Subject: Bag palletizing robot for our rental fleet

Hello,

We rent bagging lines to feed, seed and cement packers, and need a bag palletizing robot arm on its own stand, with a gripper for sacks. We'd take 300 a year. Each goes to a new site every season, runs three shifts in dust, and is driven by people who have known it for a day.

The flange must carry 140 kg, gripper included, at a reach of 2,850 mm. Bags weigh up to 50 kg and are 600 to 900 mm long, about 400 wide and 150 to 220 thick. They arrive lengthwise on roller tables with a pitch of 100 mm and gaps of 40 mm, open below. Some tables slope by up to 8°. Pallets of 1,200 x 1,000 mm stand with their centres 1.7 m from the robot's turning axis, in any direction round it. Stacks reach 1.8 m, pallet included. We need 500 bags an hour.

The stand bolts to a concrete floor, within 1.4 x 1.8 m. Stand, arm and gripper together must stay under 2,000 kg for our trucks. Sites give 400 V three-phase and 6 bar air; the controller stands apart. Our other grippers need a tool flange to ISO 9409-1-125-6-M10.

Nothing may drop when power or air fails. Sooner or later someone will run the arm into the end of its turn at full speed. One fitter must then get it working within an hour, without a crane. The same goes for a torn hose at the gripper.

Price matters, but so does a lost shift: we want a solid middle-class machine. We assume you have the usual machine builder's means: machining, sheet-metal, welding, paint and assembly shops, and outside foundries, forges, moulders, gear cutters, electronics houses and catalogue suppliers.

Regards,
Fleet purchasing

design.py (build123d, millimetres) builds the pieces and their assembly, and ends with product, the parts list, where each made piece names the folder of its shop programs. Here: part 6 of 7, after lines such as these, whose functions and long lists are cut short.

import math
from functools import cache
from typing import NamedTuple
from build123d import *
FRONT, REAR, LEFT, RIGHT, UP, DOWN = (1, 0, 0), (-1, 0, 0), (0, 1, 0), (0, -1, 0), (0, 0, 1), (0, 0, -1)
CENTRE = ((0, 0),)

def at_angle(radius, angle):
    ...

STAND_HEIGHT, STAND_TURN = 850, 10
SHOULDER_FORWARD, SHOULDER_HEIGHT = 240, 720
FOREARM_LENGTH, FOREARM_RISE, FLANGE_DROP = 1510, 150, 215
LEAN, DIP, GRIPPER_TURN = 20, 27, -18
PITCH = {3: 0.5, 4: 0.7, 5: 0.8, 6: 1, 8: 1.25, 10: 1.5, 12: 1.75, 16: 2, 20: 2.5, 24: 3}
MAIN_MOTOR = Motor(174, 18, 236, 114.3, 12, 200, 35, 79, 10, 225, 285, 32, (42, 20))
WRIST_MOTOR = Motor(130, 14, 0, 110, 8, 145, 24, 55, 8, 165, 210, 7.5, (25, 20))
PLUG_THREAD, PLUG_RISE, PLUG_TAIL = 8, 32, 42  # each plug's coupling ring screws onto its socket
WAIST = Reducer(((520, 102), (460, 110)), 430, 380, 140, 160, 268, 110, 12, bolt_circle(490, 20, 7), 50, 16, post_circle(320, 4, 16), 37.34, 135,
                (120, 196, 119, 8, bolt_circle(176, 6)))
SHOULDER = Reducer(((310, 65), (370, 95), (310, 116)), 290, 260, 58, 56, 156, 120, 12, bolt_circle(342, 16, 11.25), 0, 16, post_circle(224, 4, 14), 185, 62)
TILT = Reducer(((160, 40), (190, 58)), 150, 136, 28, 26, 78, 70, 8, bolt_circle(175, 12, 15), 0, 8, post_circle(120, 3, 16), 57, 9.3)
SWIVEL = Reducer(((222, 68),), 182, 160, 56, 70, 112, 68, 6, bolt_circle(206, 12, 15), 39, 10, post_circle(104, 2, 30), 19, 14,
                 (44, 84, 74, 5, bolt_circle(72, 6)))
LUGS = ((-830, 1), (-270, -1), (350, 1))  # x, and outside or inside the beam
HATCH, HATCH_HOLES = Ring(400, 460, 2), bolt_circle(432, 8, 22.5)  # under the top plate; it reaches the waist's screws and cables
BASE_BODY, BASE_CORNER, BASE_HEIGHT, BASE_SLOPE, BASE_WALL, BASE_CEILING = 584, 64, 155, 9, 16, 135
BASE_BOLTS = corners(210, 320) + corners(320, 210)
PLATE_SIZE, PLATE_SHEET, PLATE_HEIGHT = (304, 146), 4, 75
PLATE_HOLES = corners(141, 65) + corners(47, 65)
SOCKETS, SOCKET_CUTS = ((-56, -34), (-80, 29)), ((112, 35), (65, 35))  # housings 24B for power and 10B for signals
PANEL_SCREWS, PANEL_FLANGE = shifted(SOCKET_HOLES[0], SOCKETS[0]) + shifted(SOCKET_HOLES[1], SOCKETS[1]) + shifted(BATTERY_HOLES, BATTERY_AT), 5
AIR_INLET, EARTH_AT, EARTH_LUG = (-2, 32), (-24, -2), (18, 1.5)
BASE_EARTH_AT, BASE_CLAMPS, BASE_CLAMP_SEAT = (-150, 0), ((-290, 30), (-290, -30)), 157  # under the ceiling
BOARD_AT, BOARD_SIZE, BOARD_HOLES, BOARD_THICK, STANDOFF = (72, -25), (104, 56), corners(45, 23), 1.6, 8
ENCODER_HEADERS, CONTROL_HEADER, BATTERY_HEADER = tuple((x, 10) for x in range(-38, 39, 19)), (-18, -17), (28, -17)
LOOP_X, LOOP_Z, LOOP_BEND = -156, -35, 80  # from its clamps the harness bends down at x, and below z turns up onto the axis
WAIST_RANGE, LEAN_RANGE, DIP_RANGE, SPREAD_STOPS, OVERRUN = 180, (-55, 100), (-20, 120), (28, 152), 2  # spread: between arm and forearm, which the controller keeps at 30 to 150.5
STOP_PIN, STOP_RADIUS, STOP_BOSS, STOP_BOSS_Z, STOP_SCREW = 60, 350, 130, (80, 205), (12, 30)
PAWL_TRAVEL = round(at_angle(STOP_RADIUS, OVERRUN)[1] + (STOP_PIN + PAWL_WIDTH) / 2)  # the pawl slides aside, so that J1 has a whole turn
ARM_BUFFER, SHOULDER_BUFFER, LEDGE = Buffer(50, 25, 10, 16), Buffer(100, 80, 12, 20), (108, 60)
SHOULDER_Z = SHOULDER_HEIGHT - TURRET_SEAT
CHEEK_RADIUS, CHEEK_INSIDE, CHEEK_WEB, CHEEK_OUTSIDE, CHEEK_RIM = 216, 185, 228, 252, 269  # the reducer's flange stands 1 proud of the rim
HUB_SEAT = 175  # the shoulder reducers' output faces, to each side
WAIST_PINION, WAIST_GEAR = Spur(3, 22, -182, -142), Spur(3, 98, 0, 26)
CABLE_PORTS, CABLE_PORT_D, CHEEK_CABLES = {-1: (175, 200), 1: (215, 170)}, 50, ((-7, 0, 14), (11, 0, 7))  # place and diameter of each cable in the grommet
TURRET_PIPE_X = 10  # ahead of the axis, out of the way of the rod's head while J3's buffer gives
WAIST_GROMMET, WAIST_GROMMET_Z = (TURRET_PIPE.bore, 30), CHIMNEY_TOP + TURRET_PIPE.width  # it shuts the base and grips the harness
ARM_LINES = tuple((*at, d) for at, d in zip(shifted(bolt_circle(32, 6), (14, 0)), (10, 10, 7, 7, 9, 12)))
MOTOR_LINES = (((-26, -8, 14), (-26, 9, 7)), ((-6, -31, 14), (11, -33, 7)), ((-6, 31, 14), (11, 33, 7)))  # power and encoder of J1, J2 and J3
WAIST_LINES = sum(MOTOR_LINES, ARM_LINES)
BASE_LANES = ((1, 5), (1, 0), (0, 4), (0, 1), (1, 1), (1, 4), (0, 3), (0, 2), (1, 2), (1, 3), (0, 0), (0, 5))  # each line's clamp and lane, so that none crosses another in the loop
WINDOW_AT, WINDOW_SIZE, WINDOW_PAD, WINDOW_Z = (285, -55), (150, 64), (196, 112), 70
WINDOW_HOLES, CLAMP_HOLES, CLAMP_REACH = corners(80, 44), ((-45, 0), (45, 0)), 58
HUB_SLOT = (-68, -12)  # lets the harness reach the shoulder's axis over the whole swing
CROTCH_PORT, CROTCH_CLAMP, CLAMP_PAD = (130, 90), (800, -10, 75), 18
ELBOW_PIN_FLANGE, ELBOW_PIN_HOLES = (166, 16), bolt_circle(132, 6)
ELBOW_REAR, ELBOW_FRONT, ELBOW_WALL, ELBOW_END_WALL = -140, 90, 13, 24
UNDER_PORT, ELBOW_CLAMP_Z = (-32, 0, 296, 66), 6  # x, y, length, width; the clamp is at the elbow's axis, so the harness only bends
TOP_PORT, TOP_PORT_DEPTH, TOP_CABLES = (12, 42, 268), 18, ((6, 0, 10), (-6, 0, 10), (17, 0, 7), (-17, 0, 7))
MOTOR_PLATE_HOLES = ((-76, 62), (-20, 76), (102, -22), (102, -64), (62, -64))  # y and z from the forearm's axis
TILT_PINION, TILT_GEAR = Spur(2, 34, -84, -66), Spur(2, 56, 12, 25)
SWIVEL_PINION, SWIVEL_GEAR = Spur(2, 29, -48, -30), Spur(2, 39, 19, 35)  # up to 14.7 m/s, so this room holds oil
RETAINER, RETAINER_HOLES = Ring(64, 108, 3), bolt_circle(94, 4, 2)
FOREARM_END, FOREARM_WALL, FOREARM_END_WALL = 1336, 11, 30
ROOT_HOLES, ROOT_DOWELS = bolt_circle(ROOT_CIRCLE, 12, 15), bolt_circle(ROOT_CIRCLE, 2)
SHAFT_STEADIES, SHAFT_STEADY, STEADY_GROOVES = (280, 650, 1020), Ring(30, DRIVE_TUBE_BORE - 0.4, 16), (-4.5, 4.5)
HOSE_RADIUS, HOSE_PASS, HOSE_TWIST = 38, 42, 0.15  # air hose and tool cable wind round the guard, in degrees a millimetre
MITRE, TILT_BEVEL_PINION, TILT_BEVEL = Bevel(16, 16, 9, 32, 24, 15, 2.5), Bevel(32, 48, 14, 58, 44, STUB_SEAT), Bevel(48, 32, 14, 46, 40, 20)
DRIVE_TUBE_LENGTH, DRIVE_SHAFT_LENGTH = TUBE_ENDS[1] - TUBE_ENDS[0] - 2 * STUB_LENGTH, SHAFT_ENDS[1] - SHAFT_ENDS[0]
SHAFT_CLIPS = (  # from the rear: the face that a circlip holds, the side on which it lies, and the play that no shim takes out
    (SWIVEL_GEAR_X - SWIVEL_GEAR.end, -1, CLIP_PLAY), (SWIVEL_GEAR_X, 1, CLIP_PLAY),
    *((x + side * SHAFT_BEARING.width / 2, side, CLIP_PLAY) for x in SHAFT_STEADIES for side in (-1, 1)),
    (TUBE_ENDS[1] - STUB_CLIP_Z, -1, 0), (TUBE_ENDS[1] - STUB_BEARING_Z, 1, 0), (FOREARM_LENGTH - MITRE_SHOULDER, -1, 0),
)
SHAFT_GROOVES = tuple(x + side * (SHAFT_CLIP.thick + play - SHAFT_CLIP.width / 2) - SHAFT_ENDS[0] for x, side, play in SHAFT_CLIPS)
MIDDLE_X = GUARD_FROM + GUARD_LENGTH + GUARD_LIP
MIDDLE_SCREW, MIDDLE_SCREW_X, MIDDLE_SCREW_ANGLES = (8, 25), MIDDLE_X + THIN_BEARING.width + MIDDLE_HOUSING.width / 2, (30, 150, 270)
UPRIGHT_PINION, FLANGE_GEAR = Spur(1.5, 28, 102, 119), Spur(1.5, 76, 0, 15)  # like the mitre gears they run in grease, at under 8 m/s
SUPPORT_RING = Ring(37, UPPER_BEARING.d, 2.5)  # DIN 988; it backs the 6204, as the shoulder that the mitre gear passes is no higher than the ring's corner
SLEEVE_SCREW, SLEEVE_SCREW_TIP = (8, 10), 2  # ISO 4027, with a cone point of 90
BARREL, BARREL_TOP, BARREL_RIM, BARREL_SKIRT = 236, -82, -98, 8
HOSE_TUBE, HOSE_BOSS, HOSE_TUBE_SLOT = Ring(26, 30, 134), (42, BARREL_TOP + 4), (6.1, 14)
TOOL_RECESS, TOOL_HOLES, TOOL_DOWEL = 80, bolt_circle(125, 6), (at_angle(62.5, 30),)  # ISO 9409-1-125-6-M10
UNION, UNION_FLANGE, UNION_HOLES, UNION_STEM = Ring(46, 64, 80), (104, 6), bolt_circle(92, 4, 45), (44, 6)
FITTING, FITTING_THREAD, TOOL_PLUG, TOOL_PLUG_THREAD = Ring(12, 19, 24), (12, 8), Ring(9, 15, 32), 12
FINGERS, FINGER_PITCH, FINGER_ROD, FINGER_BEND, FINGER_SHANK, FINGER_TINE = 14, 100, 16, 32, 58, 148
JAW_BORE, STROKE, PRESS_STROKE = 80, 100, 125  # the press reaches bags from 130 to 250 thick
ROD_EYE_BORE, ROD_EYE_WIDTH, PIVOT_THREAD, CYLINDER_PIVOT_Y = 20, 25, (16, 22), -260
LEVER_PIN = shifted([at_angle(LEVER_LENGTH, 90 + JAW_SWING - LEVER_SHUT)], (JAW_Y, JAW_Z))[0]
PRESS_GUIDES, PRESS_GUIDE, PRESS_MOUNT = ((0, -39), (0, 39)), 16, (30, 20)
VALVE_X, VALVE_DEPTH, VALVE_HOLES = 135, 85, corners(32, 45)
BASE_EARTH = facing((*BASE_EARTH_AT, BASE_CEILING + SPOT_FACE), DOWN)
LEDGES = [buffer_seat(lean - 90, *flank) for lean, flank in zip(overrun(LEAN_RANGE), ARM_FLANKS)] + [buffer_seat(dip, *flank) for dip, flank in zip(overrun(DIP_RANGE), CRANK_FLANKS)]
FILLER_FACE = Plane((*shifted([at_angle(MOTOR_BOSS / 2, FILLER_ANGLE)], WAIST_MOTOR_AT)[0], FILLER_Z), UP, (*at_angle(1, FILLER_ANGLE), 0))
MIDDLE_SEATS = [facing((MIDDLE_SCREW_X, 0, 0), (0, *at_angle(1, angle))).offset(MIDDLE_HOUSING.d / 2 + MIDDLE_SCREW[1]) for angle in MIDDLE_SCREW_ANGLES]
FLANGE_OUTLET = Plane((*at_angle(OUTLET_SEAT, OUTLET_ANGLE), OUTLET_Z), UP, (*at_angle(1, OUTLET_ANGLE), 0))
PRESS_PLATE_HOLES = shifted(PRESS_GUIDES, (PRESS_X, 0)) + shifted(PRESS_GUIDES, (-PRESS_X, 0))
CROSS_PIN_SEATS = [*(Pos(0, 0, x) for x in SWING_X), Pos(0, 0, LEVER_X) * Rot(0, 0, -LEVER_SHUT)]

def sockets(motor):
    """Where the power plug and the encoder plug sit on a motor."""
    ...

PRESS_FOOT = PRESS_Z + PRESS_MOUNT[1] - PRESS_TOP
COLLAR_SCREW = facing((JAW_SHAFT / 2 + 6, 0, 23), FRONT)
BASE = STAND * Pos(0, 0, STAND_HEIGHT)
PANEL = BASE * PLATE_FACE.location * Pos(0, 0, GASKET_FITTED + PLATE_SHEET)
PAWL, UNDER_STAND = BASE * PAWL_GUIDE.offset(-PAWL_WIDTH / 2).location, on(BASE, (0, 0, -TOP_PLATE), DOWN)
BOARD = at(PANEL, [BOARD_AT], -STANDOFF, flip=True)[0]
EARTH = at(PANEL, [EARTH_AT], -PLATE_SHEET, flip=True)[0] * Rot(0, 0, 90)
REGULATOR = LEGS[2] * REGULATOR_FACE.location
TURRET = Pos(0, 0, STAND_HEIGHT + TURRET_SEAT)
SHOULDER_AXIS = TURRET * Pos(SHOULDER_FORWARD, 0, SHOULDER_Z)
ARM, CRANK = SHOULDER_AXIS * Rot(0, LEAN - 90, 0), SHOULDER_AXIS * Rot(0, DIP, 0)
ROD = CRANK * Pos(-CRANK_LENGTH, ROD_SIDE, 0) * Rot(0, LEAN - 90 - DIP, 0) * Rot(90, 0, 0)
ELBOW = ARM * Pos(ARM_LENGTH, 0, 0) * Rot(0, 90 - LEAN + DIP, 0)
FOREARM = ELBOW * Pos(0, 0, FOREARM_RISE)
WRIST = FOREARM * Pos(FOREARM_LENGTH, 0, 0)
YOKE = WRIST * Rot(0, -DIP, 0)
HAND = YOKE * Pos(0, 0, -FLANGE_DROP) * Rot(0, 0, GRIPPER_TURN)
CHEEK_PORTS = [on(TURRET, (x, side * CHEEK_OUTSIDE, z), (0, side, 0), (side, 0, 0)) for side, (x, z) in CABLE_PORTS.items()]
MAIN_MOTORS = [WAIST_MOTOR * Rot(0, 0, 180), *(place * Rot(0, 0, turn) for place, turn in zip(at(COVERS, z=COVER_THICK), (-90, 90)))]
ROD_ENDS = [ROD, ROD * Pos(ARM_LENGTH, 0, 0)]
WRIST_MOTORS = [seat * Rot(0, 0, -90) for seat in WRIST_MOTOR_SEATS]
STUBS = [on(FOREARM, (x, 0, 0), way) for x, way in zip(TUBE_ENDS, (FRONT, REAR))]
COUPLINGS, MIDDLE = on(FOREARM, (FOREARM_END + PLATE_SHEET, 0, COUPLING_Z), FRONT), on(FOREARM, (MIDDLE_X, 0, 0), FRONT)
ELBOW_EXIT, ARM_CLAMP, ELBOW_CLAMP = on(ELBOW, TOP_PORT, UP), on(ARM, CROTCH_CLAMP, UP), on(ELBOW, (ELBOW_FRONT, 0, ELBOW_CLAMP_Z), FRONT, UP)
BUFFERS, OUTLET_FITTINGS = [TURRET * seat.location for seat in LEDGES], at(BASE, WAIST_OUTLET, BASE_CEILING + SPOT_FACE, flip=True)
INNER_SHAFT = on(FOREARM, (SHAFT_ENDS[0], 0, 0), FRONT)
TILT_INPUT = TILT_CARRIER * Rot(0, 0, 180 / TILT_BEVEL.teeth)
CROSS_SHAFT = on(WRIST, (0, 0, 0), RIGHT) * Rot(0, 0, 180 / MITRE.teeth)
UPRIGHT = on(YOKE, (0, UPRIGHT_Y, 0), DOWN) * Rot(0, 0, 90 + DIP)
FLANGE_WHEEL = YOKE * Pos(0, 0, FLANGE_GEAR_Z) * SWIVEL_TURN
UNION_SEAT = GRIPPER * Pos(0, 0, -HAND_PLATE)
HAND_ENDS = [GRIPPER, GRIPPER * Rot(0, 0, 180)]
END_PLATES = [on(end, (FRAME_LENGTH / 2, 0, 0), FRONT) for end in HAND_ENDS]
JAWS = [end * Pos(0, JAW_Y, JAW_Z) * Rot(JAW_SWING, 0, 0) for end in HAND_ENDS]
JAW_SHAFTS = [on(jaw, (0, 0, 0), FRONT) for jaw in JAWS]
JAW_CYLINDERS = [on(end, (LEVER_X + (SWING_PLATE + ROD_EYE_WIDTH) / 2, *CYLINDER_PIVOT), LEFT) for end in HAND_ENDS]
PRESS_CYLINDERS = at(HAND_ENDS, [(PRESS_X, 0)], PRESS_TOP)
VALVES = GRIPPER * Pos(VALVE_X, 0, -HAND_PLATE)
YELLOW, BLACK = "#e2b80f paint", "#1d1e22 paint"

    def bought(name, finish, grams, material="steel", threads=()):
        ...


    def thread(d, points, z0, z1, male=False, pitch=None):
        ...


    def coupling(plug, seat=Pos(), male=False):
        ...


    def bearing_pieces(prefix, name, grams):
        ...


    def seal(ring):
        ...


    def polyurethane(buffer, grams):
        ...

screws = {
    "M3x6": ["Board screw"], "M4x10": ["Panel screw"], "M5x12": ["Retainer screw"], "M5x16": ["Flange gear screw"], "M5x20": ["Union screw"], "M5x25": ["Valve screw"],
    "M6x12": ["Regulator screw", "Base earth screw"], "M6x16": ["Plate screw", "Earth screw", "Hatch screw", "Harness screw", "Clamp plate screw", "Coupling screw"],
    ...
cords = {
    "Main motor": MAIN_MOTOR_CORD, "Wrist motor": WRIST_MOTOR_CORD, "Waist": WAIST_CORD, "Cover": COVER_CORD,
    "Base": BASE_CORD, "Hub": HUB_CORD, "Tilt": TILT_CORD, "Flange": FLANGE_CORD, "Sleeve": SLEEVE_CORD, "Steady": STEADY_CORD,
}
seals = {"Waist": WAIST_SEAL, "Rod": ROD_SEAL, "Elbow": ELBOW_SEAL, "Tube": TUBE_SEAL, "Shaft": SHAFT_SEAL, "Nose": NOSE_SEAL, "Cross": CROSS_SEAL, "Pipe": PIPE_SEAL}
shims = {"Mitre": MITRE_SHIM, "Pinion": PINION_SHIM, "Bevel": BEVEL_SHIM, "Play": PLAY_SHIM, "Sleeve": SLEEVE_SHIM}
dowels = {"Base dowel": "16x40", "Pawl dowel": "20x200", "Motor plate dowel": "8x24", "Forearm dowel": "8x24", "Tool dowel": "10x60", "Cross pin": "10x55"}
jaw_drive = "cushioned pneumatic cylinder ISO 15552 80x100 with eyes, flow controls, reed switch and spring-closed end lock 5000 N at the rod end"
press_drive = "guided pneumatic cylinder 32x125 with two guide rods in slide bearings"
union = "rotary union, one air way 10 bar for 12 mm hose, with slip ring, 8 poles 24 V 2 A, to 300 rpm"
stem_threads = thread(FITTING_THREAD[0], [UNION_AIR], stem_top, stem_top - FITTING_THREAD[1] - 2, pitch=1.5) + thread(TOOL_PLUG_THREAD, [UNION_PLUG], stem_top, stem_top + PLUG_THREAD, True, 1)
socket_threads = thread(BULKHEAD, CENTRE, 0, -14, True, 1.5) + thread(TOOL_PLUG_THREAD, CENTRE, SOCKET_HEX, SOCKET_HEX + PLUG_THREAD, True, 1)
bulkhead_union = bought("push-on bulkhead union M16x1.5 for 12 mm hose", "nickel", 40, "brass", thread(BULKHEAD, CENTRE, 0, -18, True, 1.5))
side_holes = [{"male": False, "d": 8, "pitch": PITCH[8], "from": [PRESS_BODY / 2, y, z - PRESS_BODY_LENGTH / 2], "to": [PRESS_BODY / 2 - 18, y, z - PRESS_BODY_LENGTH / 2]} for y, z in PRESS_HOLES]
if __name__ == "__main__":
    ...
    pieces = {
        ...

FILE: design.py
        **bearing_pieces("Nose", "ball bearing 6003-2RS C3 17x35x10", 40),
        **bearing_pieces("Cover", "ball bearing 6202 C3 15x35x11", 45),
        **bearing_pieces("Upper", "ball bearing 6204-2RS C3 20x47x14", 106),
        **bearing_pieces("Lower", "ball bearing 6005-2RS C3 25x47x12", 80),
        "Jaw bearing outer": bought("flange bearing unit KFL006", "zinc steel", 170, "zinc"),
        "Jaw bearing inner": bought("flange bearing unit KFL006", "steel", 140, threads=[{"male": False, "d": 5, "pitch": PITCH[5], "from": [*COLLAR_SCREW.origin], "to": [*COLLAR_SCREW.offset(-6).origin]}]),
        "Collar screw": {"bought": "ISO4026 M5x6"},
        "Sleeve screw": bought("cone-point set screw ISO 4027 M{}x{}".format(*SLEEVE_SCREW), "steel", 2,
                               threads=thread(SLEEVE_SCREW[0], CENTRE, 0, (SLEEVE_SCREW[0] - SLEEVE_SCREW_TIP) / 2 - SLEEVE_SCREW[1], True)),
        "Middle screw": {"bought": "ISO4026 M8x25", "finish": "blackened steel"},
        "Mitre screw": {"bought": "ISO7380 M5x12"},
        "Bevel screw": {"bought": "ISO7380 M8x16"},
        "Mitre washer": bought("extra large washer ISO 7094 5.5x18x2", "steel", 3.6),
        "Support ring": bought("hardened support ring DIN 988 S {}x{}x{}".format(*SUPPORT_RING), "steel", 13),
        "Bevel washer": bought("hardened clamping washer DIN 6340 8.4x23x4", "steel", 11),
        **{f"{name} shim": bought("pack of shim rings DIN 988 {}x{}, about {} thick".format(*ring), "steel", round((ring.d**2 - ring.bore**2) / 80)) for name, ring in shims.items()},
        **{f"{name} O-ring": {"bought": "ORING {}x{}".format(*ring), "material": "rubber NBR"} for name, ring in cords.items()},
        "Elbow end cap": bought("end cap seal VK 90x8", "black rubber", 22, "rubber NBR"),
        "Cheek grommet": bought("slit cable grommet 50 for cables of 14 and 7", "black rubber", 58, "rubber NBR"),
        "Waist grommet": bought("slit multi-cable grommet 90 for twelve lines of 7 to 14", "black rubber", 230, "rubber NBR"),
        "Elbow grommet": bought("slit cable grommet 50 for two cables of 10 and two of 7", "black rubber", 45, "rubber NBR"),
        "Hose union": bulkhead_union,
        "Coupling nut": {"bought": "ISO4035 M16x1.5"},
        "Hose fitting": bought("push-in fitting M12x1.5 with hex socket, for 12 mm hose", "nickel", 25, "brass", thread(FITTING_THREAD[0], CENTRE, 0, -FITTING_THREAD[1], True, 1.5)),
        "Tool socket": bought("keyed panel socket M12, 8 poles 2 A, IP67", "nickel", 20, "brass", socket_threads),
        "Tool plug": bought("keyed cable plug M12, 8 poles 2 A, IP67", "black plastic", 18, "PA6", thread(TOOL_PLUG_THREAD, CENTRE, 0, PLUG_THREAD + 1, pitch=1)),
        **{f"{name} seal": seal(ring) for name, ring in seals.items()},
        "Buffer": polyurethane(ARM_BUFFER, 110),
        "Shoulder buffer": polyurethane(SHOULDER_BUFFER, 1000),
        "Press mount": bought("rubber-metal mount 30x20, M8 stud and socket", "black rubber", 35, "rubber NBR", thread(8, CENTRE, 0, 10) + thread(8, CENTRE, PRESS_MOUNT[1], PRESS_MOUNT[1] + 10, True)),
        **{name: {"bought": f"ISO4762 {size}", "finish": "blackened steel"} for size, names in screws.items() for name in names},
        **{name: {"bought": f"ISO2338 {size}"} for name, size in dowels.items()},
        "Diamond pin": bought("hardened diamond locating pin, shank 8 p6 x 12, head 7.97 x 12", "steel", 8),
        "Forearm washer": {"bought": "ISO7089 M10", "finish": "blackened steel"},
        "Standoff": {"bought": "STANDOFF M3x8"},
        "Earth lug": bought("ring terminal lug M6 with toothed lock washer", "copper", 2, "copper"),
        "Earth nut": {"bought": "ISO4032 M6"},
        "Inlet nut": {"bought": "ISO4035 M16x1.5"},
        "Needle bearing": bought("needle roller bearing HK1516", "steel", 15),
        "Shaft circlip": bought("circlip DIN 471 15x1", "blackened steel", 0.7, "spring steel") | {"flexible": True},
        "Bore circlip": bought("circlip DIN 472 35x1.5", "blackened steel", 3.5, "spring steel") | {"flexible": True},
        "Swivel key": bought("parallel key DIN 6885 A 5x5x28", "steel", 5),
        "Stub key": bought("parallel key DIN 6885 A 6x6x20", "steel", 5),
        "Mitre key": bought("parallel key DIN 6885 A 5x5x12", "steel", 2),
        "Bevel key": bought("parallel key DIN 6885 A 6x6x14", "steel", 4),
        "Mitre gear": bought("hardened and ground spiral mitre gear, module 2.5, 16 teeth, with ground hub, of a matched pair: left-hand on the cross shaft, right-hand on the other shaft", "steel", 60),
        "Bevel pinion": bought("hardened bevel gear, module 2, 32 teeth", "steel", 220),
        "Bevel gear": bought("hardened bevel gear, module 2, 48 teeth", "steel", 560),
        "Grease plug": bought("screw plug DIN 908 M10x1", "zinc steel", 7, threads=thread(10, CENTRE, 0, -7, True, 1)),
        "Filler plug": bought("flanged filler plug M24x1.5", "blackened steel", 150, threads=thread(24, CENTRE, 0, -16, True, 1.5)),
        "Harness clamp": bought("stand-off cable clamp 40 with M6 socket", "black plastic", 25, "PA6", thread(6, CENTRE, 0, -14)),
        "Power plug": bought("angled motor plug M40, 630 V, 3 poles and earth 70 A, 2 brake poles 30 A", BLACK, 380, "zinc", coupling(MAIN_MOTOR.plugs[0])),
        "Wrist power plug": bought("angled motor plug M23, 6 poles, 630 V 30 A", BLACK, 140, "zinc", coupling(WRIST_MOTOR.plugs[0])),
        "Encoder plug": bought("angled encoder plug, 10 poles", BLACK, 60, "zinc", coupling(MAIN_MOTOR.plugs[1])),
        "Power socket": bought("modular heavy-duty connector, bulkhead housing 24B, 690 V, 10 poles 70 A, 6 poles 40 A and earth, finger-safe", "grey paint", 520, "aluminium"),
        "Signal socket": bought("heavy-duty connector, bulkhead housing 10B, 42 poles 10 A", "grey paint", 260, "aluminium"),
        "Battery box": bought("encoder backup battery box 4.5 V with three alkaline C cells", "black plastic", 320, "ABS"),
        "Air inlet": bulkhead_union,
        "Filter regulator": bought("filter regulator G3/8 with lockable shut-off and dump valve, gauge and bracket", "grey paint", 900, "aluminium"),
        "Valve block": bought("valve manifold with check valve, bleed valve, gauge, regulator plate and two bistable 5/2 solenoid valves 24 V 2 W", "dark grey paint", 1300, "aluminium", thread(5, VALVE_HOLES, 0, -14)),
        "Slot nut": bought("slot nut 8 M8", "zinc steel", 14, threads=thread(8, CENTRE, 3.5, -6.5)),
        "Pivot screw": bought("shoulder screw ISO 7379 20x25", "blackened steel", 160, threads=thread(PIVOT_THREAD[0], CENTRE, -ROD_EYE_WIDTH, -ROD_EYE_WIDTH - PIVOT_THREAD[1], True)),
        "Pawl bush": bought("oiled sintered bronze bush ISO 2795 20x28x40", "brass", 80, "sintered bronze"),
        "Stop screw": {"bought": "ISO4026 M12x30", "finish": "blackened steel"},
        "Outlet plug": bought("screw plug DIN 908 M12x1.5", "zinc steel", 14, threads=thread(FITTING_THREAD[0], CENTRE, 0, -12, True, 1.5)),
        "Rotary union housing": bought(union, "aluminium", 500, "aluminium"),
        "Rotary union stem": bought(union, "aluminium", 350, "aluminium", stem_threads),
        "Jaw cylinder": bought(jaw_drive, "aluminium", 3600, "aluminium"),
        "Jaw piston": bought(jaw_drive, "chrome", 1600),
        "Press cylinder": bought(press_drive, "aluminium", 2000, "aluminium", side_holes),
        "Press piston": bought(press_drive, "chrome", 1400, threads=thread(8, PRESS_GUIDES, PRESS_FOOT, PRESS_FOOT + 12)),
    }

    # ---- Order of assembly; each step also says which body its copies move with
    bodies = {"ground": []}

    def copies(name, count, batch=0):
        return [f"{name}-{batch * count + k + 1}" for k in range(count)]

    def nth(k, *names):
        return [f"{name}-{k + 1}" for name in names]

    def first(*names):
        return nth(0, *names)

    def rings(prefix, k=0):
        return nth(k, f"{prefix} bearing inner", f"{prefix} bearing outer")

    def point(frame, p=(0, 0, 0)):
        return [round(v, 3) for v in (frame * Pos(p)).position]

    def along(frame, way=UP):
        return [round(v, 6) for v in ((frame * Pos(way)).position - frame.position).normalized()]

    def put(way=None, travel=150, **by_body):
        for body, names in by_body.items():
            bodies.setdefault(body, []).extend(names)
        step = {"put": [name for names in by_body.values() for name in names]}
        return step | {"from": way, "travel": travel} if way else step

    def put_bearing(way, prefix, inner, outer, k=0, travel=150):
        return put(way, travel, **{body: [ring] for body, ring in zip((inner, outer), rings(prefix, k))})

    def put_key(frame, out, **by_body):
        return put(**by_body) | {"path": [[5 * v for v in along(frame, FRONT)], [150 * v for v in out]]}

    def unit(name, way, travel, *steps):
        return [{"group": name, "steps": list(steps)}, {"put": [f"@{name}"], "from": way, "travel": travel}]

    def gearing(prefix, k, case, carrier):
        name = f"{prefix} reducer"
        return {case: nth(k, f"{name} case") + copies(f"{name} bearing", 2, k), carrier: nth(k, f"{name} carrier") + copies(f"{name} disc", 2, k) + copies(f"{name} crankshaft", 3, k)}

    def fit_motor(prefix, k, frame, body, rotor, pinion, bolt, *more, fasteners=None):
        name = f"{prefix} motor"
        plugs = nth(k, "Power plug", "Encoder plug") if prefix == "Main" else nth(k, "Wrist power plug") + nth(k + 3, "Encoder plug")
        fixed = nth(k, *(f"{name} {part}" for part in ("case", "stator", "seal", "brake", "encoder", "cap"))) + copies(f"{name} bearing", 2, k)
        steps = [put(**{body: fixed, rotor: nth(k, f"{name} rotor")}), put(along(frame, DOWN), **{body: nth(k, f"{name} O-ring")})]
        steps += unit(f"{rotor} pinion", along(frame, DOWN), 150, put(**{rotor: [pinion]}), *more) if more else [put(along(frame, DOWN), **{rotor: [pinion]})]
        steps.append(put(along(frame, DOWN), **{rotor: [bolt]}))
        return [*unit(rotor, along(frame), 260, *steps), put(along(frame), 320, **{body: fasteners or copies(f"{name} screw", 4, k)}), put(along(frame, FRONT), 60, **{body: plugs})]

    ahead, behind, panel_out = along(FOREARM, FRONT), along(FOREARM, REAR), along(PANEL)
    lugs = copies("Anchor lug", 2 * len(LUGS))
    order = [
        put(ground=copies("Floor beam", 2)),
        put(UP, 250, ground=copies("Beam cap", 4) + lugs + ["Rail-9"]),
        put(UP, ground=copies("Leg", 4)),
        put(UP, 800, ground=copies("Rail", 4)),
        put(UP, ground=copies("Rail", 4, 1)),
        put(UP, ground=first("Top plate")),
        put(along(REGULATOR), ground=first("Filter regulator")),
        put(along(REGULATOR), ground=copies("Regulator screw", 2)),
        put(UP, ground=copies("Base dowel", 2)),
        *unit("pedestal", UP, 300,
              put(ground=first("Base")),
              put(DOWN, 250, ground=copies("Harness clamp", 2, 1) + ["Earth lug-2", "Hose fitting-2", "Hose fitting-3"]),
              put(DOWN, 250, ground=first("Base earth screw")),
              put(UP, ground=first("Cable pipe", "Base O-ring", "Outlet plug") + copies("Base clamp screw", 2)),
              put(UP, 300, ground=first("Pipe liner")),
              *unit("pawl", UP, 150, put(pawl=first("Stop pawl")), put(along(PAWL), pawl=first("Pawl bush"))),
              put(along(PAWL), 300, ground=first("Pawl dowel")),
              *unit("waist", UP, 300,
                    put(turret=first("Turret")),
                    put(UP, 650, turret=first("Turret pipe")),
                    put(DOWN, turret=first("Waist seal", "Waist O-ring")),
                    put(UP, 650, turret=first("Waist grommet")),
                    *unit("waist reducer", DOWN, 200,
                          put(**gearing("Waist", 0, "turret", "ground"), waist_input=first("Waist reducer input")),
                          put(UP, waist_input=first("Waist gear")),
                          put(UP, waist_input=copies("Waist gear screw", 6)),
                          put_bearing(UP, "Gear", "waist_input", "turret")),
                    put(DOWN, turret=copies("Waist case screw", len(WAIST.case_holes))),
                    put(UP, 650, turret=copies("Grease plug", 4)),
                    put(along(FILLER_FACE.location), turret=first("Filler plug"))),
              put(DOWN, 250, ground=copies("Waist carrier screw", len(WAIST.carrier_holes)))),
        *(put(UP, 120, ground=[bolt]) for bolt in copies("Base bolt", len(BASE_BOLTS))),
        *unit("arm and crank", along(SHOULDER_AXIS * Rot(0, -12, 0)), 700,
              put(lower_arm=first("Lower arm")),
              put(lower_arm=["Harness clamp-5"]) | {"path": [[25 * v for v in along(ARM, DOWN)], [200 * v for v in along(ARM, FRONT)]]},
              put(along(ARM), lower_arm=first("Arm clamp screw") + copies("Buffer", 2)),
              *unit("crank", LEFT, 300, put(crank=first("Crank")), put(RIGHT, crank=first("Centre pin")), put_bearing(RIGHT, "Centre", "crank", "lower_arm"))),
        *(put(along(BUFFERS[k]), 25, turret=nth(k, "Shoulder buffer")) for k in range(len(LEDGES))),
        put(turret=first("Stop pin")) | {"path": [[0, 0, STOP_BOSS_Z[0] - STOP_BOSS_Z[1] - 5], [200, 0, 0]]},
        put(FRONT, turret=first("Stop screw")),
    ]
    for k, (way, link) in enumerate(((RIGHT, "lower_arm"), (LEFT, "crank"))):
        order += [
            put(way, **{link: nth(k, "Hub O-ring"), "turret": nth(k, "Cheek grommet")}),
            put(way, **gearing("Shoulder", k, "turret", link)),
            put(way, 200, **{link: copies("Shoulder carrier screw", len(SHOULDER.carrier_holes), k)}),
            *(put(way, turret=[name]) for name in nth(k, "Cover O-ring", "Reducer cover")),
            put(way, turret=copies("Shoulder case screw", len(SHOULDER.case_holes), k) + copies("Grease plug", 2, k + 2)),
            *fit_motor("Main", k + 1, MAIN_MOTORS[k + 1], "turret", f"{link}_rotor", *nth(k, "Shoulder reducer input", "Shoulder draw bolt")),
        ]
    order += fit_motor("Main", 0, MAIN_MOTORS[0], "turret", "waist_rotor", *first("Waist pinion", "Waist draw bolt"), put_bearing(UP, "Pinion", "waist_rotor", "turret"))

    def fill_eye(batch, link):
        right, left = ([put_bearing(way, "Rod", "rod", link, k, 50), put(way, 50, **{link: nth(k, "Rod seal")})] for k, way in enumerate((RIGHT, LEFT), 2 * batch))
        return [*right, put(LEFT, 60, rod=nth(batch, "Bearing spacer")), *left]

    def fill_elbow(k, way):
        cap, lip = nth(k, "Elbow end cap", "Elbow seal")
        return [put(way, 60, forearm=[cap]), put_bearing(way, "Elbow", "lower_arm", "forearm", k, 50), put(way, 50, forearm=[lip])]

    def clamp_mitre(k, way, body):
        return [put(way, **{body: [name]}) for name in nth(k, "Mitre washer", "Mitre screw")]

    def put_clip(k, way):
        return put(way, 50 + (SHAFT_GROOVES[k] if way is behind else DRIVE_SHAFT_LENGTH - SHAFT_GROOVES[k]), drive_shaft=nth(k, "Shaft circlip"))

    def steady_shaft(k):
        steady = [put(drive_tube=nth(k, "Shaft steady")), put_bearing(ahead, "Shaft", "drive_shaft", "drive_tube", k)]
        steady += [put(way, 30, drive_tube=[ring]) for way, ring in zip((behind, ahead), copies("Steady O-ring", 2, k))]
        return [put_clip(2 * k + 3, behind), *unit(f"steady {k + 1}", behind, 1300, *steady), put_clip(2 * k + 2, behind)]

    def fit_stub(k, out, inward):
        return unit(f"stub {k + 1}", out, 200, put(drive_tube=nth(k, "Tube stub")), put(out, drive_tube=nth(k, "Needle bearing")), put(inward, drive_tube=nth(k, "Shaft seal")))

    last_clip = len(SHAFT_CLIPS) - 1
    order += [
        *fill_eye(0, "crank"),
        *unit("elbow", along(ARM, FRONT), 400,
              put(forearm=first("Elbow housing")),
              put(forearm=["Harness clamp-6"]) | {"path": [[30 * v for v in behind], [200 * v for v in along(ELBOW, DOWN)]]},
              put(ahead, forearm=first("Elbow clamp screw")),
              put(along(ELBOW), forearm=first("Elbow grommet")),
              put(LEFT, forearm=["Grease plug-19"]),
              *fill_elbow(0, RIGHT), *fill_elbow(1, LEFT), *fill_eye(1, "forearm")),
        *(put(way, lower_arm=nth(k, "Elbow pin")) for k, way in enumerate((RIGHT, LEFT))),
        *(put(along(ARM, way), 100, lower_arm=copies("Elbow shim", 2, k)) for k, way in enumerate((FRONT, REAR))),
        *(put(way, lower_arm=copies("Elbow pin screw", len(ELBOW_PIN_HOLES), k)) for k, way in enumerate((RIGHT, LEFT))),
        put(behind, 300, rod=first("Drive rod")),
        put(LEFT, 80, rod=copies("Pin cap", 2)),  # on the press's anvil, each backs the far cone while its pin goes in
        put(RIGHT, 200, rod=copies("Rod pin", 2)),
        put(RIGHT, 60, rod=copies("Rod pin screw", 8)),
        put(LEFT, 80, rod=copies("Pin cap screw", 2)),
        put(ahead, forearm=first("Forearm dowel", "Diamond pin")),
        *unit("forearm", ahead, 350, put(forearm=first("Forearm")), put(ahead, forearm=nth(1, "Forearm dowel", "Diamond pin"))),
        *unit("couplings", ahead, 150,
              put(forearm=first("Coupling plate")),
              put(ahead, forearm=first("Hose union", "Tool socket")),
              put(behind, forearm=copies("Coupling nut", 2))),
        put(ahead, forearm=copies("Coupling screw", 2) + first("Tool plug")),
        *(put(ahead, 80, forearm=[name]) for k in range(len(ROOT_HOLES)) for name in nth(k, "Forearm washer", "Forearm screw")),
        # Both wrist shafts and their guard are built on the bench, in sight, and go in and out as one cartridge
        *unit("drive cartridge", ahead, 1700,
              put(drive_shaft=first("Drive shaft")),
              put_clip(last_clip - 2, ahead),
              put(ahead, drive_shaft=["Mitre shim-4"]),
              put_bearing(ahead, "Locating", "drive_shaft", "drive_tube"),
              put_clip(last_clip - 1, ahead),
              *fit_stub(1, ahead, behind),
              *(put(behind, 1600, drive_tube=[name]) for name in first("Play shim", "Bore circlip")),
              *(step for k in reversed(range(len(SHAFT_STEADIES))) for step in steady_shaft(k)),
              put(behind, 1600, drive_tube=first("Drive tube")),
              put_bearing(behind, "Thin", "drive_tube", "forearm", travel=850),
              *fit_stub(0, behind, ahead),
              *unit("front guard", ahead, 950,
                    put(forearm=first("Wrist sleeve")),
                    put(ahead, forearm=["Tube seal-2", "Sleeve O-ring-1"]),
                    put(behind, forearm=["Guard tube-2"]),
                    put(behind, forearm=first("Middle housing"))),
              *unit("rear guard", behind, 850, put(forearm=first("Guard ring")), put(behind, forearm=first("Guard tube"))),
              put(ahead, forearm=first("Sleeve shim")),
              put_bearing(ahead, "Bevel", "drive_tube", "forearm"),
              put(ahead, drive_tube=first("Pinion shim")),
              put_clip(last_clip, ahead),
              put(ahead, drive_shaft=first("Mitre shim")),
              put(LEFT, drive_tube=["Stub key-2"], drive_shaft=first("Mitre key")),
              put(ahead, drive_tube=first("Bevel pinion")),
              put(ahead, drive_shaft=["Mitre gear-1"]),
              *clamp_mitre(0, ahead, "drive_shaft")),
        put(behind, forearm=first("Tube seal")),
        put_bearing(behind, "Tube", "drive_tube", "forearm"),
        put(behind, forearm=first("Bearing retainer")),
        put(behind, forearm=copies("Retainer screw", len(RETAINER_HOLES)) + ["Motor plate dowel-1", "Diamond pin-3"]),

        put_key(STUBS[0], behind, drive_tube=first("Stub key")),
        put(behind, drive_tube=first("Tilt gear")),
        put_clip(1, behind),
        put_key(INNER_SHAFT, behind, drive_shaft=first("Swivel key")),
        put(behind, drive_shaft=first("Swivel gear")),
        put_clip(0, behind),
        put(behind, forearm=first("Motor plate")),
        put(behind, 80, forearm=copies("Motor plate screw", len(MOTOR_PLATE_HOLES)) + copies("Grease plug", 2, 5)),
        *fit_motor("Wrist", 0, WRIST_MOTORS[0], "forearm", "tilt_rotor", *first("Tilt pinion", "Tilt draw bolt")),
        *fit_motor("Wrist", 1, WRIST_MOTORS[1], "forearm", "swivel_rotor", *first("Swivel pinion", "Swivel draw bolt"), fasteners=copies("Wrist motor screw", 2, 2) + copies("Through screw", 2)),
        *unit("wrist", ahead, 300,
              put(forearm=first("Wrist housing")),
              put(RIGHT, forearm=first("Nose seal")),
              put(ahead, forearm=["Grease plug-16"]),
              put_bearing(RIGHT, "Nose", "cross_shaft", "forearm"),
              *unit("yoke", DOWN, 300, put(yoke=first("Wrist yoke")), put(RIGHT, yoke=first("Cross seal")), put(DOWN, yoke=first("Pipe seal")),
                    put(UP, 350, yoke=["Hose tube-1", "Grease plug-17", *copies("Grease plug", 2, 6)])),
              *unit("cross shaft", RIGHT, 150,
                    put(cross_shaft=first("Cross shaft")),
                    put(RIGHT, cross_shaft=["Mitre shim-3"]),
                    put(along(CROSS_SHAFT, FRONT), cross_shaft=["Mitre key-3"]),
                    put(RIGHT, cross_shaft=["Mitre gear-3"]),
                    put_bearing(RIGHT, "Cover", "cross_shaft", "yoke"),
                    *clamp_mitre(2, RIGHT, "cross_shaft")),
              put(LEFT, cross_shaft=["Mitre shim-2"]),
              put_key(CROSS_SHAFT, LEFT, cross_shaft=["Mitre key-2"]),
              put(LEFT, cross_shaft=["Mitre gear-2"]),
              *clamp_mitre(1, LEFT, "cross_shaft"),
              *unit("tilt reducer", LEFT, 150,
                    put(**gearing("Tilt", 0, "yoke", "forearm"), tilt_input=first("Tilt reducer input")),
                    put_bearing(RIGHT, "Input", "tilt_input", "forearm"),
                    put_bearing(LEFT, "Tail", "tilt_input", "yoke"),
                    put(RIGHT, tilt_input=first("Bevel shim")),
                    put(along(TILT_INPUT, FRONT), tilt_input=first("Bevel key")),
                    *(put(RIGHT, tilt_input=[name]) for name in first("Bevel gear", "Bevel washer", "Bevel screw"))),
              put(LEFT, forearm=copies("Tilt carrier screw", len(TILT.carrier_holes))),
              *unit("tilt cover", LEFT, 150, put(yoke=first("Tilt cover")), put(RIGHT, yoke=first("Tilt O-ring"))),
              put(LEFT, yoke=copies("Tilt case screw", len(TILT.case_holes)) + copies("Grease plug", 2, 4)),
              *unit("mitre cover", RIGHT, 150, put(yoke=first("Mitre cover")), put(LEFT, yoke=["Play shim-2"])),
              put(RIGHT, yoke=copies("Mitre cover screw", 4) + ["Grease plug-18"], forearm=["Grease plug-15"]),
              *unit("upright shaft", DOWN, 200,
                    put(upright_shaft=first("Upright shaft")),
                    put_bearing(UP, "Lower", "upright_shaft", "yoke"),
                    put(UP, yoke=first("Upright sleeve")),
                    put_bearing(UP, "Upper", "upright_shaft", "yoke"),
                    put(UP, upright_shaft=["Bevel shim-2"], yoke=first("Support ring")),
                    put(along(UPRIGHT, FRONT), upright_shaft=["Mitre key-4"]),
                    put(UP, upright_shaft=["Mitre gear-4"]),
                    *clamp_mitre(3, UP, "upright_shaft")),
              put(RIGHT, yoke=first("Sleeve screw")),
              *unit("swivel reducer", DOWN, 150,
                    put(**gearing("Swivel", 0, "yoke", "hand")),
                    *unit("swivel input", UP, 150, put(swivel_input=first("Swivel reducer input")), put_bearing(DOWN, "Thin", "swivel_input", "hand", 1)),
                    put(UP, swivel_input=first("Flange gear")),
                    put(UP, swivel_input=copies("Flange gear screw", 6)),
                    put_bearing(UP, "Thin", "swivel_input", "yoke", 2)),
              put(DOWN, yoke=copies("Swivel case screw", len(SWIVEL.case_holes))),
              *unit("flange", DOWN, 200, put(hand=first("Tool flange")), put(UP, hand=first("Wrist pipe", "Flange O-ring")),
                    put(along(HAND * FLANGE_OUTLET.location), hand=["Grease plug-20"])),
              put(DOWN, hand=copies("Flange screw", len(SWIVEL.carrier_holes)))),
        *(put(ahead, 40, forearm=[screw]) for screw in copies("Wrist screw", 4)),
        *(put(along(FOREARM * seat.location), 60, forearm=nth(k, "Middle screw")) for k, seat in enumerate(MIDDLE_SEATS)),
        *unit("clamp plate", along(ARM), 150, put(lower_arm=first("Clamp plate")), put(along(ARM, DOWN), lower_arm=copies("Harness clamp", 2)), put(along(ARM), lower_arm=copies("Harness screw", 2))),
        put(along(ARM), 60, lower_arm=copies("Clamp plate screw", 4)),
        put(panel_out, ground=first("Plate gasket")),
        *unit("panel", panel_out, 150,
              put(ground=first("Connector plate")),
              put(panel_out, ground=copies("Standoff", 4)),
              put(panel_out, ground=first("Power socket", "Signal socket", "Battery box", "Air inlet", "Earth screw")),
              put(panel_out, ground=copies("Panel screw", len(PANEL_SCREWS))),
              put(along(BOARD), ground=first("Inlet nut", "Earth lug", "Encoder board")),
              put(along(BOARD), ground=copies("Board screw", 4) + first("Earth nut"))),
        put(panel_out, ground=copies("Plate screw", len(PLATE_HOLES))),
        *(put(DOWN, ground=names) for names in (first("Hatch gasket"), first("Hatch"), copies("Hatch screw", len(HATCH_HOLES)))),
    ]

    def build_jaw(k):
        jaw, out, up = ("left_jaw", "right_jaw")[k], along(HAND_ENDS[k], FRONT), along(JAWS[k])
        inward, down = [-v for v in out], [-v for v in up]
        return unit(jaw, inward if k == 0 else out, 120,
                    put(**{jaw: nth(k, "Jaw shaft")}),
                    *(put(out, 1100, **{jaw: [name]}) for name in copies("Swing arm", 3, k)),
                    put(along(JAW_SHAFTS[k], FRONT), **{jaw: copies("Cross pin", 4, k)[:3]}),
                    put(down, **{jaw: nth(k, "Finger bar")}),
                    put(down, **{jaw: copies("Bar screw", 6, k) + copies("Finger", FINGERS, k)}),
                    put(along(JAWS[k], LEFT), 60, **{jaw: copies("Finger screw", FINGERS, k)}),
                    *(put_bearing(way, "Jaw", jaw, "hand", 2 * k + end) for end, way in enumerate((out, inward))),
                    put(along(HAND_ENDS[k], LEFT), 40, **{jaw: copies("Collar screw", 2, k)}))

    def close_end(k):
        return [put(along(END_PLATES[k]), hand=names) for names in (nth(k, "End plate"), copies("End plate screw", 4, k))]

    def equip_end(k):
        side, out, inward = ("left", "right")[k], along(END_PLATES[k]), along(END_PLATES[k], DOWN)
        return [
            put(inward, 40, hand=copies("Jaw bearing screw", 2, 2 * k) + copies("Jaw bearing screw", 2, 3 - 2 * k)),
            put(DOWN, 300, hand=nth(k, "Press cylinder"), press=nth(k, "Press piston")),
            put(out, hand=copies("Press cylinder screw", 4, k) + nth(k, "Cylinder post")),
            put(inward, 50, hand=nth(k, "Post screw")),
            put(out, **{f"{side}_jaw": nth(k, "Jaw lever")}),
            put(along(JAW_SHAFTS[k] * CROSS_PIN_SEATS[-1], FRONT), **{f"{side}_jaw": copies("Cross pin", 4, k)[3:]}),
            put(out, **{f"{side}_cylinder": nth(k, "Jaw cylinder"), f"{side}_piston": nth(k, "Jaw piston")}),
            put(out, **{"hand": nth(2 * k, "Pivot screw"), f"{side}_jaw": nth(2 * k + 1, "Pivot screw")}),
        ]

    order += [
        put(DOWN, hand=first("Centring ring", "Tool dowel")),
        put(DOWN, hand=first("Tool spacer")),
        *unit("gripper", DOWN, 200,
              put(hand=copies("Frame beam", 2)),
              put(along(HAND, FRONT), 350, hand=["Slot nut-1", "Slot nut-4"]),
              put(along(HAND, REAR), 350, hand=["Slot nut-2", "Slot nut-3"]),
              put(UP, hand=copies("Cross bar", 2)),
              put(UP, hand=first("Hand plate")),
              put(DOWN, 250, hand=first("Valve block")),
              put(UP, hand=copies("Frame screw", 4) + copies("Valve screw", 4)),
              *close_end(0), *build_jaw(0), *build_jaw(1), *close_end(1), *equip_end(0), *equip_end(1)),
        put(DOWN, 300, hand=copies("Tool screw", len(TOOL_HOLES))),
        *unit("union", DOWN, 400, put(hand=first("Rotary union housing"), yoke=first("Rotary union stem")), put(UP, yoke=["Hose fitting-1", "Tool plug-2"])),
        put(DOWN, 350, hand=copies("Union screw", len(UNION_HOLES)), press=copies("Press mount", len(PRESS_PLATE_HOLES))),
        put(DOWN, 350, press=first("Press plate")),
        put(DOWN, press=copies("Press plate screw", len(PRESS_PLATE_HOLES))),
    ]

    # ---- Welds (MAG fillets), press fits, and seats bonded with retaining compound.
    # Cap screws are class 12.9. Thread locker holds every screw, and seals the few that open into a gear room.
    # Anaerobic flange sealant closes the four faces that have no room for an O-ring: motor plate, tilt carrier, mitre cover and swivel case.
    def joined(kind, host, names):
        return [[name, host, kind] for name in names]

    joins = joined("weld", "Top plate-1", copies("Leg", 4) + copies("Rail", 4, 1))
    for k in range(2):
        joins += joined("weld", f"Floor beam-{k + 1}", [*copies("Leg", 2, k), *copies("Beam cap", 4)[k::2], *lugs[k::2], "Rail-9"])
    for k in range(8):
        joins += joined("weld", f"Rail-{k + 1}", [f"Leg-{(k + end) % 4 + 1}" for end in (0, 1)])
    pressed = {
        "Top plate-1": copies("Base dowel", 2),
        "Base-1": first("Cable pipe", "Pawl dowel"),
        "Cable pipe-1": first("Pipe liner"),
        "Stop pawl-1": first("Pawl bush"),
        "Connector plate-1": copies("Standoff", 4),
        "Turret-1": first("Waist seal", "Turret pipe") + copies("Cheek grommet", 2),
        "Turret pipe-1": first("Waist grommet"),
        "Waist gear-1": first("Gear bearing inner"),
        "Waist pinion-1": first("Pinion bearing inner"),
        "Lower arm-1": first("Centre bearing outer"),
        "Centre pin-1": first("Centre bearing inner"),
        "Crank-1": first("Centre pin") + copies("Rod bearing outer", 2) + copies("Rod seal", 2),
        "Elbow housing-1": first("Tube seal", "Elbow grommet") + copies("Rod bearing outer", 2, 1) + copies("Rod seal", 2, 1)
        + [name for k in range(2) for name in nth(k, "Elbow bearing outer", "Elbow seal", "Elbow end cap")]
        + first("Forearm dowel", "Motor plate dowel", "Diamond pin") + ["Diamond pin-3"],
        "Forearm-1": nth(1, "Forearm dowel", "Diamond pin"),
        "Drive tube-1": copies("Tube stub", 2) + copies("Steady O-ring", 2 * len(SHAFT_STEADIES)),  # a stub slips at 250 N m, and carries 29
        **{f"Shaft steady-{k + 1}": nth(k, "Shaft bearing outer") + copies("Steady O-ring", 2, k) for k in range(len(SHAFT_STEADIES))},
        "Wrist sleeve-1": ["Tube seal-2"],
        **{f"Tube stub-{k + 1}": nth(k, "Needle bearing", "Shaft seal") + first(f"{name} bearing inner") for k, name in enumerate(("Tube", "Bevel"))},
        "Wrist housing-1": first("Nose seal"),
        "Tilt reducer input-1": first("Input bearing inner", "Tail bearing inner"),
        "Swivel reducer input-1": ["Thin bearing inner-2"],
        "Flange gear-1": ["Thin bearing inner-3"],
        "Cross shaft-1": first("Nose bearing inner", "Cover bearing inner"),
        "Upright shaft-1": first("Upper bearing inner", "Lower bearing inner"),
        "Wrist yoke-1": first("Cross seal", "Pipe seal", "Hose tube"),
        "Tool flange-1": first("Wrist pipe", "Tool dowel"),
    }
    for k in range(2):
        pressed |= {f"Rod pin-{k + 1}": copies("Rod bearing inner", 2, k), f"Jaw shaft-{k + 1}": copies("Cross pin", 4, k)}
    # Keys carry the gears' torque, and shoulders or circlips their thrust.
    # Each bevel pair is first built dry, and shimmed to its mounting distances, to 0.06 to 0.12 of backlash and to no end play.
    bonded = {
        "Turret-1": first("Gear bearing outer"),
        "Guard tube-2": first("Wrist sleeve", "Middle housing"),
        "Guard ring-1": first("Guard tube", "Middle housing"),
        "Drive tube-1": first("Thin bearing inner"),
        "Tilt reducer carrier-1": first("Input bearing outer"),
        "Tube stub-1": first("Tilt gear"),
        "Tube stub-2": first("Bevel pinion"),
        "Tilt reducer input-1": first("Bevel gear"),
        "Drive shaft-1": first("Mitre gear", "Swivel gear"),
        "Cross shaft-1": ["Mitre gear-2", "Mitre gear-3"],
        "Upright shaft-1": ["Mitre gear-4"],
    }
    joins += [join for kind, seats in (("press", pressed), ("glue", bonded)) for host, names in seats.items() for join in joined(kind, host, names)]

    # ---- Axes. J2 leans from 55 back to 100 forward, and J3 dips from -20 to 120.
    # Each range is listed alone; the controller also keeps arm and forearm 30 to 150.5 apart, and the gripper off the stand
    # Beyond each limit of J1, J2, J3 and the linkage stands a stop: the pawl and its lugs, or a buffer.
    # J4 tilts the flange 10 each way from level, less at the top of J3; its range is listed against the forearm
    def hinge(name, base, moves, frame, way=UP, **more):
        return {"name": name, "type": "hinge", "on": base, "moves": moves, "at": point(frame), "axis": along(frame, way), **more}

    def geared(follows, drive, *between, **more):
        return {"follows": follows, "drive": drive, "between": between, **more}

    joints = [
        hinge("J1", "ground", "turret", TURRET, range=[STAND_TURN - WAIST_RANGE, STAND_TURN + WAIST_RANGE]),
        hinge("pawl", "ground", "pawl", PAWL, type="slide", range=[-PAWL_TRAVEL, PAWL_TRAVEL]),
        hinge("J2", "turret", "lower_arm", ARM * Pos(0, -HUB_SEAT, 0), LEFT, range=[lean - LEAN for lean in LEAN_RANGE]),
        hinge("J3", "turret", "crank", CRANK * Pos(0, HUB_SEAT, 0), LEFT, range=[dip - DIP for dip in DIP_RANGE], after={"J2": 30}),
        hinge("elbow", "lower_arm", "forearm", ELBOW, LEFT),
        hinge("crank pin", "crank", "rod", ROD),
        hinge("J4", "forearm", "yoke", WRIST, LEFT, range=[DIP - 130, DIP + 20]),
        hinge("J5", "yoke", "hand", HAND, range=[-360 - GRIPPER_TURN, 360 - GRIPPER_TURN]),
        hinge("waist input", "turret", "waist_input", TURRET),
        hinge("waist rotor", "turret", "waist_rotor", MAIN_MOTORS[0]),
        hinge("lower arm rotor", "turret", "lower_arm_rotor", MAIN_MOTORS[1], DOWN),
        hinge("crank rotor", "turret", "crank_rotor", MAIN_MOTORS[2]),
        hinge("tilt input", "yoke", "tilt_input", TILT_INPUT),
        hinge("drive tube", "forearm", "drive_tube", STUBS[0]),
        hinge("tilt rotor", "forearm", "tilt_rotor", WRIST_MOTORS[0], DOWN),
        hinge("swivel input", "yoke", "swivel_input", FLANGE_WHEEL),
        hinge("upright shaft", "yoke", "upright_shaft", UPRIGHT),
        hinge("cross shaft", "yoke", "cross_shaft", CROSS_SHAFT),
        hinge("drive shaft", "forearm", "drive_shaft", INNER_SHAFT),
        hinge("swivel rotor", "forearm", "swivel_rotor", WRIST_MOTORS[1], DOWN),
        hinge("press", "hand", "press", PRESS_CYLINDERS[0], DOWN, type="slide", range=[0, PRESS_STROKE]),
    ]
    loops = [{"between": ["rod", "forearm"], "at": point(ROD_ENDS[1]), "axis": LEFT}]
    stops = [{"joint": "press", "at": end, "between": first("Press piston", "Press cylinder")} for end in (0, PRESS_STROKE)]
    stops += [{"joint": "pawl", "at": way * PAWL_TRAVEL, "between": first("Stop pawl", "Base")} for way in (-1, 1)]
    couples = [
        geared("waist input", "J1", *first("Waist reducer input", "Waist reducer carrier"), ratio=-WAIST.ratio, unit=True),
        geared("waist rotor", "waist input", *first("Waist pinion", "Waist gear"), ratio=-WAIST_GEAR.teeth / WAIST_PINION.teeth),
        geared("lower arm rotor", "J2", *first("Shoulder reducer input", "Shoulder reducer carrier"), ratio=SHOULDER.ratio, unit=True),
        geared("crank rotor", "J3", *nth(1, "Shoulder reducer input", "Shoulder reducer carrier"), ratio=SHOULDER.ratio, unit=True),
        geared("tilt input", "J4", *first("Tilt reducer input", "Tilt reducer carrier"), ratio=-TILT.ratio, unit=True),
        # The bevel pair is 48 to 32; the last factor takes off the yoke's own turn
        geared("drive tube", "tilt input", *first("Bevel pinion", "Bevel gear"), ratio=TILT_BEVEL.teeth / TILT_BEVEL.mate * (1 - 1 / TILT.ratio)),
        geared("tilt rotor", "drive tube", *first("Tilt pinion", "Tilt gear"), ratio=-TILT_GEAR.teeth / TILT_PINION.teeth),
        geared("swivel input", "J5", *first("Swivel reducer input", "Swivel reducer carrier"), ratio=SWIVEL.ratio, unit=True),
        geared("upright shaft", "swivel input", *first("Upright shaft", "Flange gear"), ratio=FLANGE_GEAR.teeth / UPRIGHT_PINION.teeth),
        geared("cross shaft", "upright shaft", "Mitre gear-3", "Mitre gear-4", ratio=-1),
        geared("drive shaft", "cross shaft", "Mitre gear-1", "Mitre gear-2", ratio=1),
        geared("swivel rotor", "drive shaft", *first("Swivel pinion", "Swivel gear"), ratio=-SWIVEL_GEAR.teeth / SWIVEL_PINION.teeth),
    ]
    # Ratings: the lesser of the reducer's and of motor torque x ratio x 0.8. The rated torque holds the load, and the peak speeds it up:
    # within the controller's limits, 140 kg on the flange ask 4300 N m of J2 and 2800 of J3; the rod leads the forearm's moment past J2.
    ratings = {"J1": (3900, 9700, 140), "J2": (4400, 11000, 115), "J3": (4400, 11000, 135), "J4": (780, 1960, 135), "J5": (430, 1200, 420)}
    motors = [("Main", k) for k in range(3)] + [("Wrist", k) for k in range(2)]
    drives = [
        {"joint": joint, "by": nth(k, f"{prefix} motor stator", f"{prefix} motor rotor"), "rated": rated, "peak": peak, "speed": speed, "brake": True}
        for (joint, (rated, peak, speed)), (prefix, k) in zip(ratings.items(), motors)
    ]
    drives[-1]["with"] = "J4"
    drives.append({"joint": "press", "by": first("Press cylinder", "Press piston"), "rated": 360, "peak": 480, "speed": 300})  # two cylinders at 3 bar
    for k, side in enumerate(("left", "right")):
        joints += [
            hinge(f"{side} jaw", "hand", f"{side}_jaw", JAW_SHAFTS[k]),
            hinge(f"{side} cylinder", "hand", f"{side}_cylinder", JAW_CYLINDERS[k], FRONT),
            hinge(f"{side} grip", f"{side}_cylinder", f"{side}_piston", JAW_CYLINDERS[k], type="slide", range=[0, STROKE]),
        ]
        loops.append({"between": [f"{side}_piston", f"{side}_jaw"], "at": point(JAW_CYLINDERS[k], (0, 0, LEVER_PIN[0] - CYLINDER_PIVOT_Y)), "axis": along(JAW_SHAFTS[k])})
        stops += [{"joint": f"{side} grip", "at": end, "between": nth(k, "Jaw piston", "Jaw cylinder")} for end in (0, STROKE)]
        drives.append({"joint": f"{side} grip", "by": nth(k, "Jaw cylinder", "Jaw piston"), "rated": 2710, "peak": 3010, "speed": 250})  # at 6 bar

    # ---- Cables and hoses
    def via(body, frame, p, way):
        return [body, point(frame, p), along(frame, way)]

    def cable(d, *through, finish="black rubber"):
        return {"d": d, "finish": finish, "through": list(through)}

    def up_the_pipe(start, line):
        """From its clamp a line hangs in a slack loop, and rises free along the axis to the grommet; it is laid untwisted at the middle of J1's range."""
        (u, v, _), (clamp, lane) = line, BASE_LANES[WAIST_LINES.index(line)]
        (x, y), (across_clamp, up_clamp) = BASE_CLAMPS[clamp], at_angle(12.5, 60 * lane)
        y, z = y + across_clamp, BASE_CEILING - CLAMP_REACH + up_clamp
        level = [via("ground", BASE, (at_x, y, z), FRONT) for at_x in (x, LOOP_X - LOOP_BEND)]
        down, up = Vector(LOOP_X + up_clamp, y, LOOP_Z), Vector(u, v, LOOP_Z)
        bottom = (down + up) / 2 + Vector(DOWN) * (up - down).length / 2
        loop = [via("ground", BASE, p, way) for p, way in ((down, DOWN), (bottom, up - down), (up, UP))]
        gripped = [via("turret", TURRET, (TURRET_PIPE_X + u, v, WAIST_GROMMET_Z + z), UP) for z in (-WAIST_GROMMET[1], 3)]
        return [start, *level, *loop, *gripped]

    def arch(line, radius, heading):
        """A line's top over the grommet, and where it points down again."""
        (u, v, _), (x, y), z = line, at_angle(radius, heading), WAIST_GROMMET_Z + 3
        return [via("turret", TURRET, (TURRET_PIPE_X + u + x, v + y, z + radius), (x, y, 0)), via("turret", TURRET, (TURRET_PIPE_X + u + 2 * x, v + 2 * y, z), DOWN)]

    def to_plug(k, kind):
        body, motor, frame = ("turret", MAIN_MOTOR, MAIN_MOTORS[k]) if k < 3 else ("forearm", WRIST_MOTOR, WRIST_MOTORS[k - 3])
        return via(body, frame * sockets(motor)[kind], (PLUG_RISE, 0, -PLUG_TAIL), UP)

    def up_the_arm(start, lane):
        u, v = at_angle(12.5, 60 * lane)
        clamp = (WINDOW_AT[1] + v, WINDOW_Z - CLAMP_REACH - u)
        return [
            *up_the_pipe(start, ARM_LINES[lane]),
            arch(ARM_LINES[lane], 55 - u, -8)[0],
            via("turret", TURRET, (SHOULDER_FORWARD - 75 + u / 2, sum(HUB_SLOT) / 2 + v, SHOULDER_Z - 152 - u), (1, 0, 0.35)),
            via("lower_arm", ARM, (30, sum(HUB_SLOT) / 2 + v, -8 - u), (1, 0, -0.25)),
            *(via("lower_arm", ARM, (WINDOW_AT[0] + x, *clamp), FRONT) for x in (-60, 60)),
            *(via("lower_arm", ARM_CLAMP, (x, v, -CLAMP_PAD - CLAMP_REACH - u), FRONT) for x in (-15, 15)),
            *(via("forearm", ELBOW, (ELBOW_FRONT - ELBOW_END_WALL - CLAMP_REACH + u, v, ELBOW_CLAMP_Z + z), UP) for z in (-12, 12)),
        ]

    def source(k, kind):
        if kind:
            return via("ground", BOARD, (*ENCODER_HEADERS[k], BOARD_THICK), UP)
        return via("ground", PANEL, (SOCKETS[0][0] + 44 - 19 * k, SOCKETS[0][1], -16), DOWN)

    cables = []
    for kind, (thick, thin) in enumerate(((14, 10), (7, 7))):
        line = MOTOR_LINES[0][kind]
        behind_motor = [arch(line, 55, 206)[0], via("turret", TURRET, (-160, -38 + 15 * kind, 280), (-1, 0, -0.5)), via("turret", TURRET, (-232 - 16 * kind, -82, 275), (-0.3, -1, 0.5))]
        cables.append(cable(thick, *up_the_pipe(source(0, kind), line), *behind_motor, to_plug(0, kind)))
        for k, side in ((1, -1), (2, 1)):
            line = MOTOR_LINES[k][kind]
            port = [via("turret", CHEEK_PORTS[k - 1], (CHEEK_CABLES[kind][0], 0, z), UP) for z in (CHEEK_WEB - CHEEK_OUTSIDE - 5, 5)]
            past_ledge = via("turret", TURRET, (CABLE_PORTS[side][0] - 20, side * 70, 186 - 18 * kind), (1, 0.8 * side, -0.15))
            cables.append(cable(thick, *up_the_pipe(source(k, kind), line), *arch(line, 52 - 20 * kind, 10 * side), past_ledge, *port, to_plug(k, kind)))
        for k, over in ((3, (-150, 66, 328)), (4, (-150, -45, 285))):
            x = TOP_CABLES[2 * kind + k - 3][0]
            rise = [via("forearm", ELBOW_EXIT, (x, 0, z), UP) for z in (FOREARM_RISE - TOP_PORT[2] - 20, 5)]
            top = via("forearm", ELBOW, (over[0], over[1] - 14 + 28 * kind, over[2]), (-1, -0.4 * (k - 3), -0.4 * (k - 3)))
            cables.append(cable(thin, *up_the_arm(source(k, kind), (1, 2, 0, 3)[2 * (k - 3) + kind]), *rise, top, to_plug(k, kind)))

    def to_gripper(start, lane, angle, d, coupling, loop, end):
        """Three leads: from the base to the hump, the loop down to the union, and from the union to the valves."""
        (place, inner, outer), (stem, height) = coupling, end
        y = math.copysign(6, place[0])
        stations = [(x, HOSE_RADIUS) for x in (60, 260, 460)] + [(MIDDLE_X + x, HOSE_PASS) for x in (-25, 45)] + [(x, HOSE_RADIUS) for x in (860, 1060)]
        inside = [via("forearm", FOREARM, (x, *at_angle(radius, angle - HOSE_TWIST * (x - MIDDLE_SCREW_X))), FRONT) for x, radius in stations]
        port = [via("forearm", COUPLINGS, (*place, z), UP) for z in (-FOREARM_END_WALL - PLATE_SHEET, inner, outer)]
        # Between hump and yoke the loop hangs free, and is long enough for the whole of J4
        free = [via("forearm", YOKE, (x, y - 3, z), (u, 0, w)) for x, z, u, w in loop]
        under_nose = [via("yoke", YOKE, (108, y - 8, 5), (-0.35, 0, -1)), via("yoke", YOKE, (42, y - 3, -42), (-1, 0, -0.1))]
        in_tube = [via("yoke", YOKE, (0, y, z), DOWN) for z in (BARREL_TOP - 6, HOSE_BOSS[1] - HOSE_TUBE.width + 6)]
        return [
            cable(d, *up_the_arm(start, lane), *inside, *port[:2]),
            cable(d, port[2], *free, *under_nose, *in_tube, via("yoke", stem, (0, 0, height), DOWN)),
            cable(d, via("hand", UNION_SEAT, (UNION.d / 2 - 1, y, -60), FRONT), via("hand", VALVES, (-40, y, -60), FRONT)),
        ]

    signal = [via("ground", PANEL, (SOCKETS[1][0] + x, SOCKETS[1][1], -16), DOWN) for x in (-15, 15)]
    earth_stud, base_earth = (via("ground", lug, (-EARTH_LUG[0], 0, 3.2), (1, 0, -0.3)) for lug in (EARTH, BASE * BASE_EARTH.location))
    earth_pole = via("ground", PANEL, (SOCKETS[0][0] - 50, SOCKETS[0][1], -16), DOWN)
    behind_leg = [((-290, -305, 600), (-0.4, 0.2, -1)), ((-425, -290, 510), REAR), ((-559, -250, 610), (-0.5, 0.3, 1)), ((-600, -180, 816), (-0.2, 0.5, 1)), ((-635, -55, 945), (0.1, 1, 0.4))]
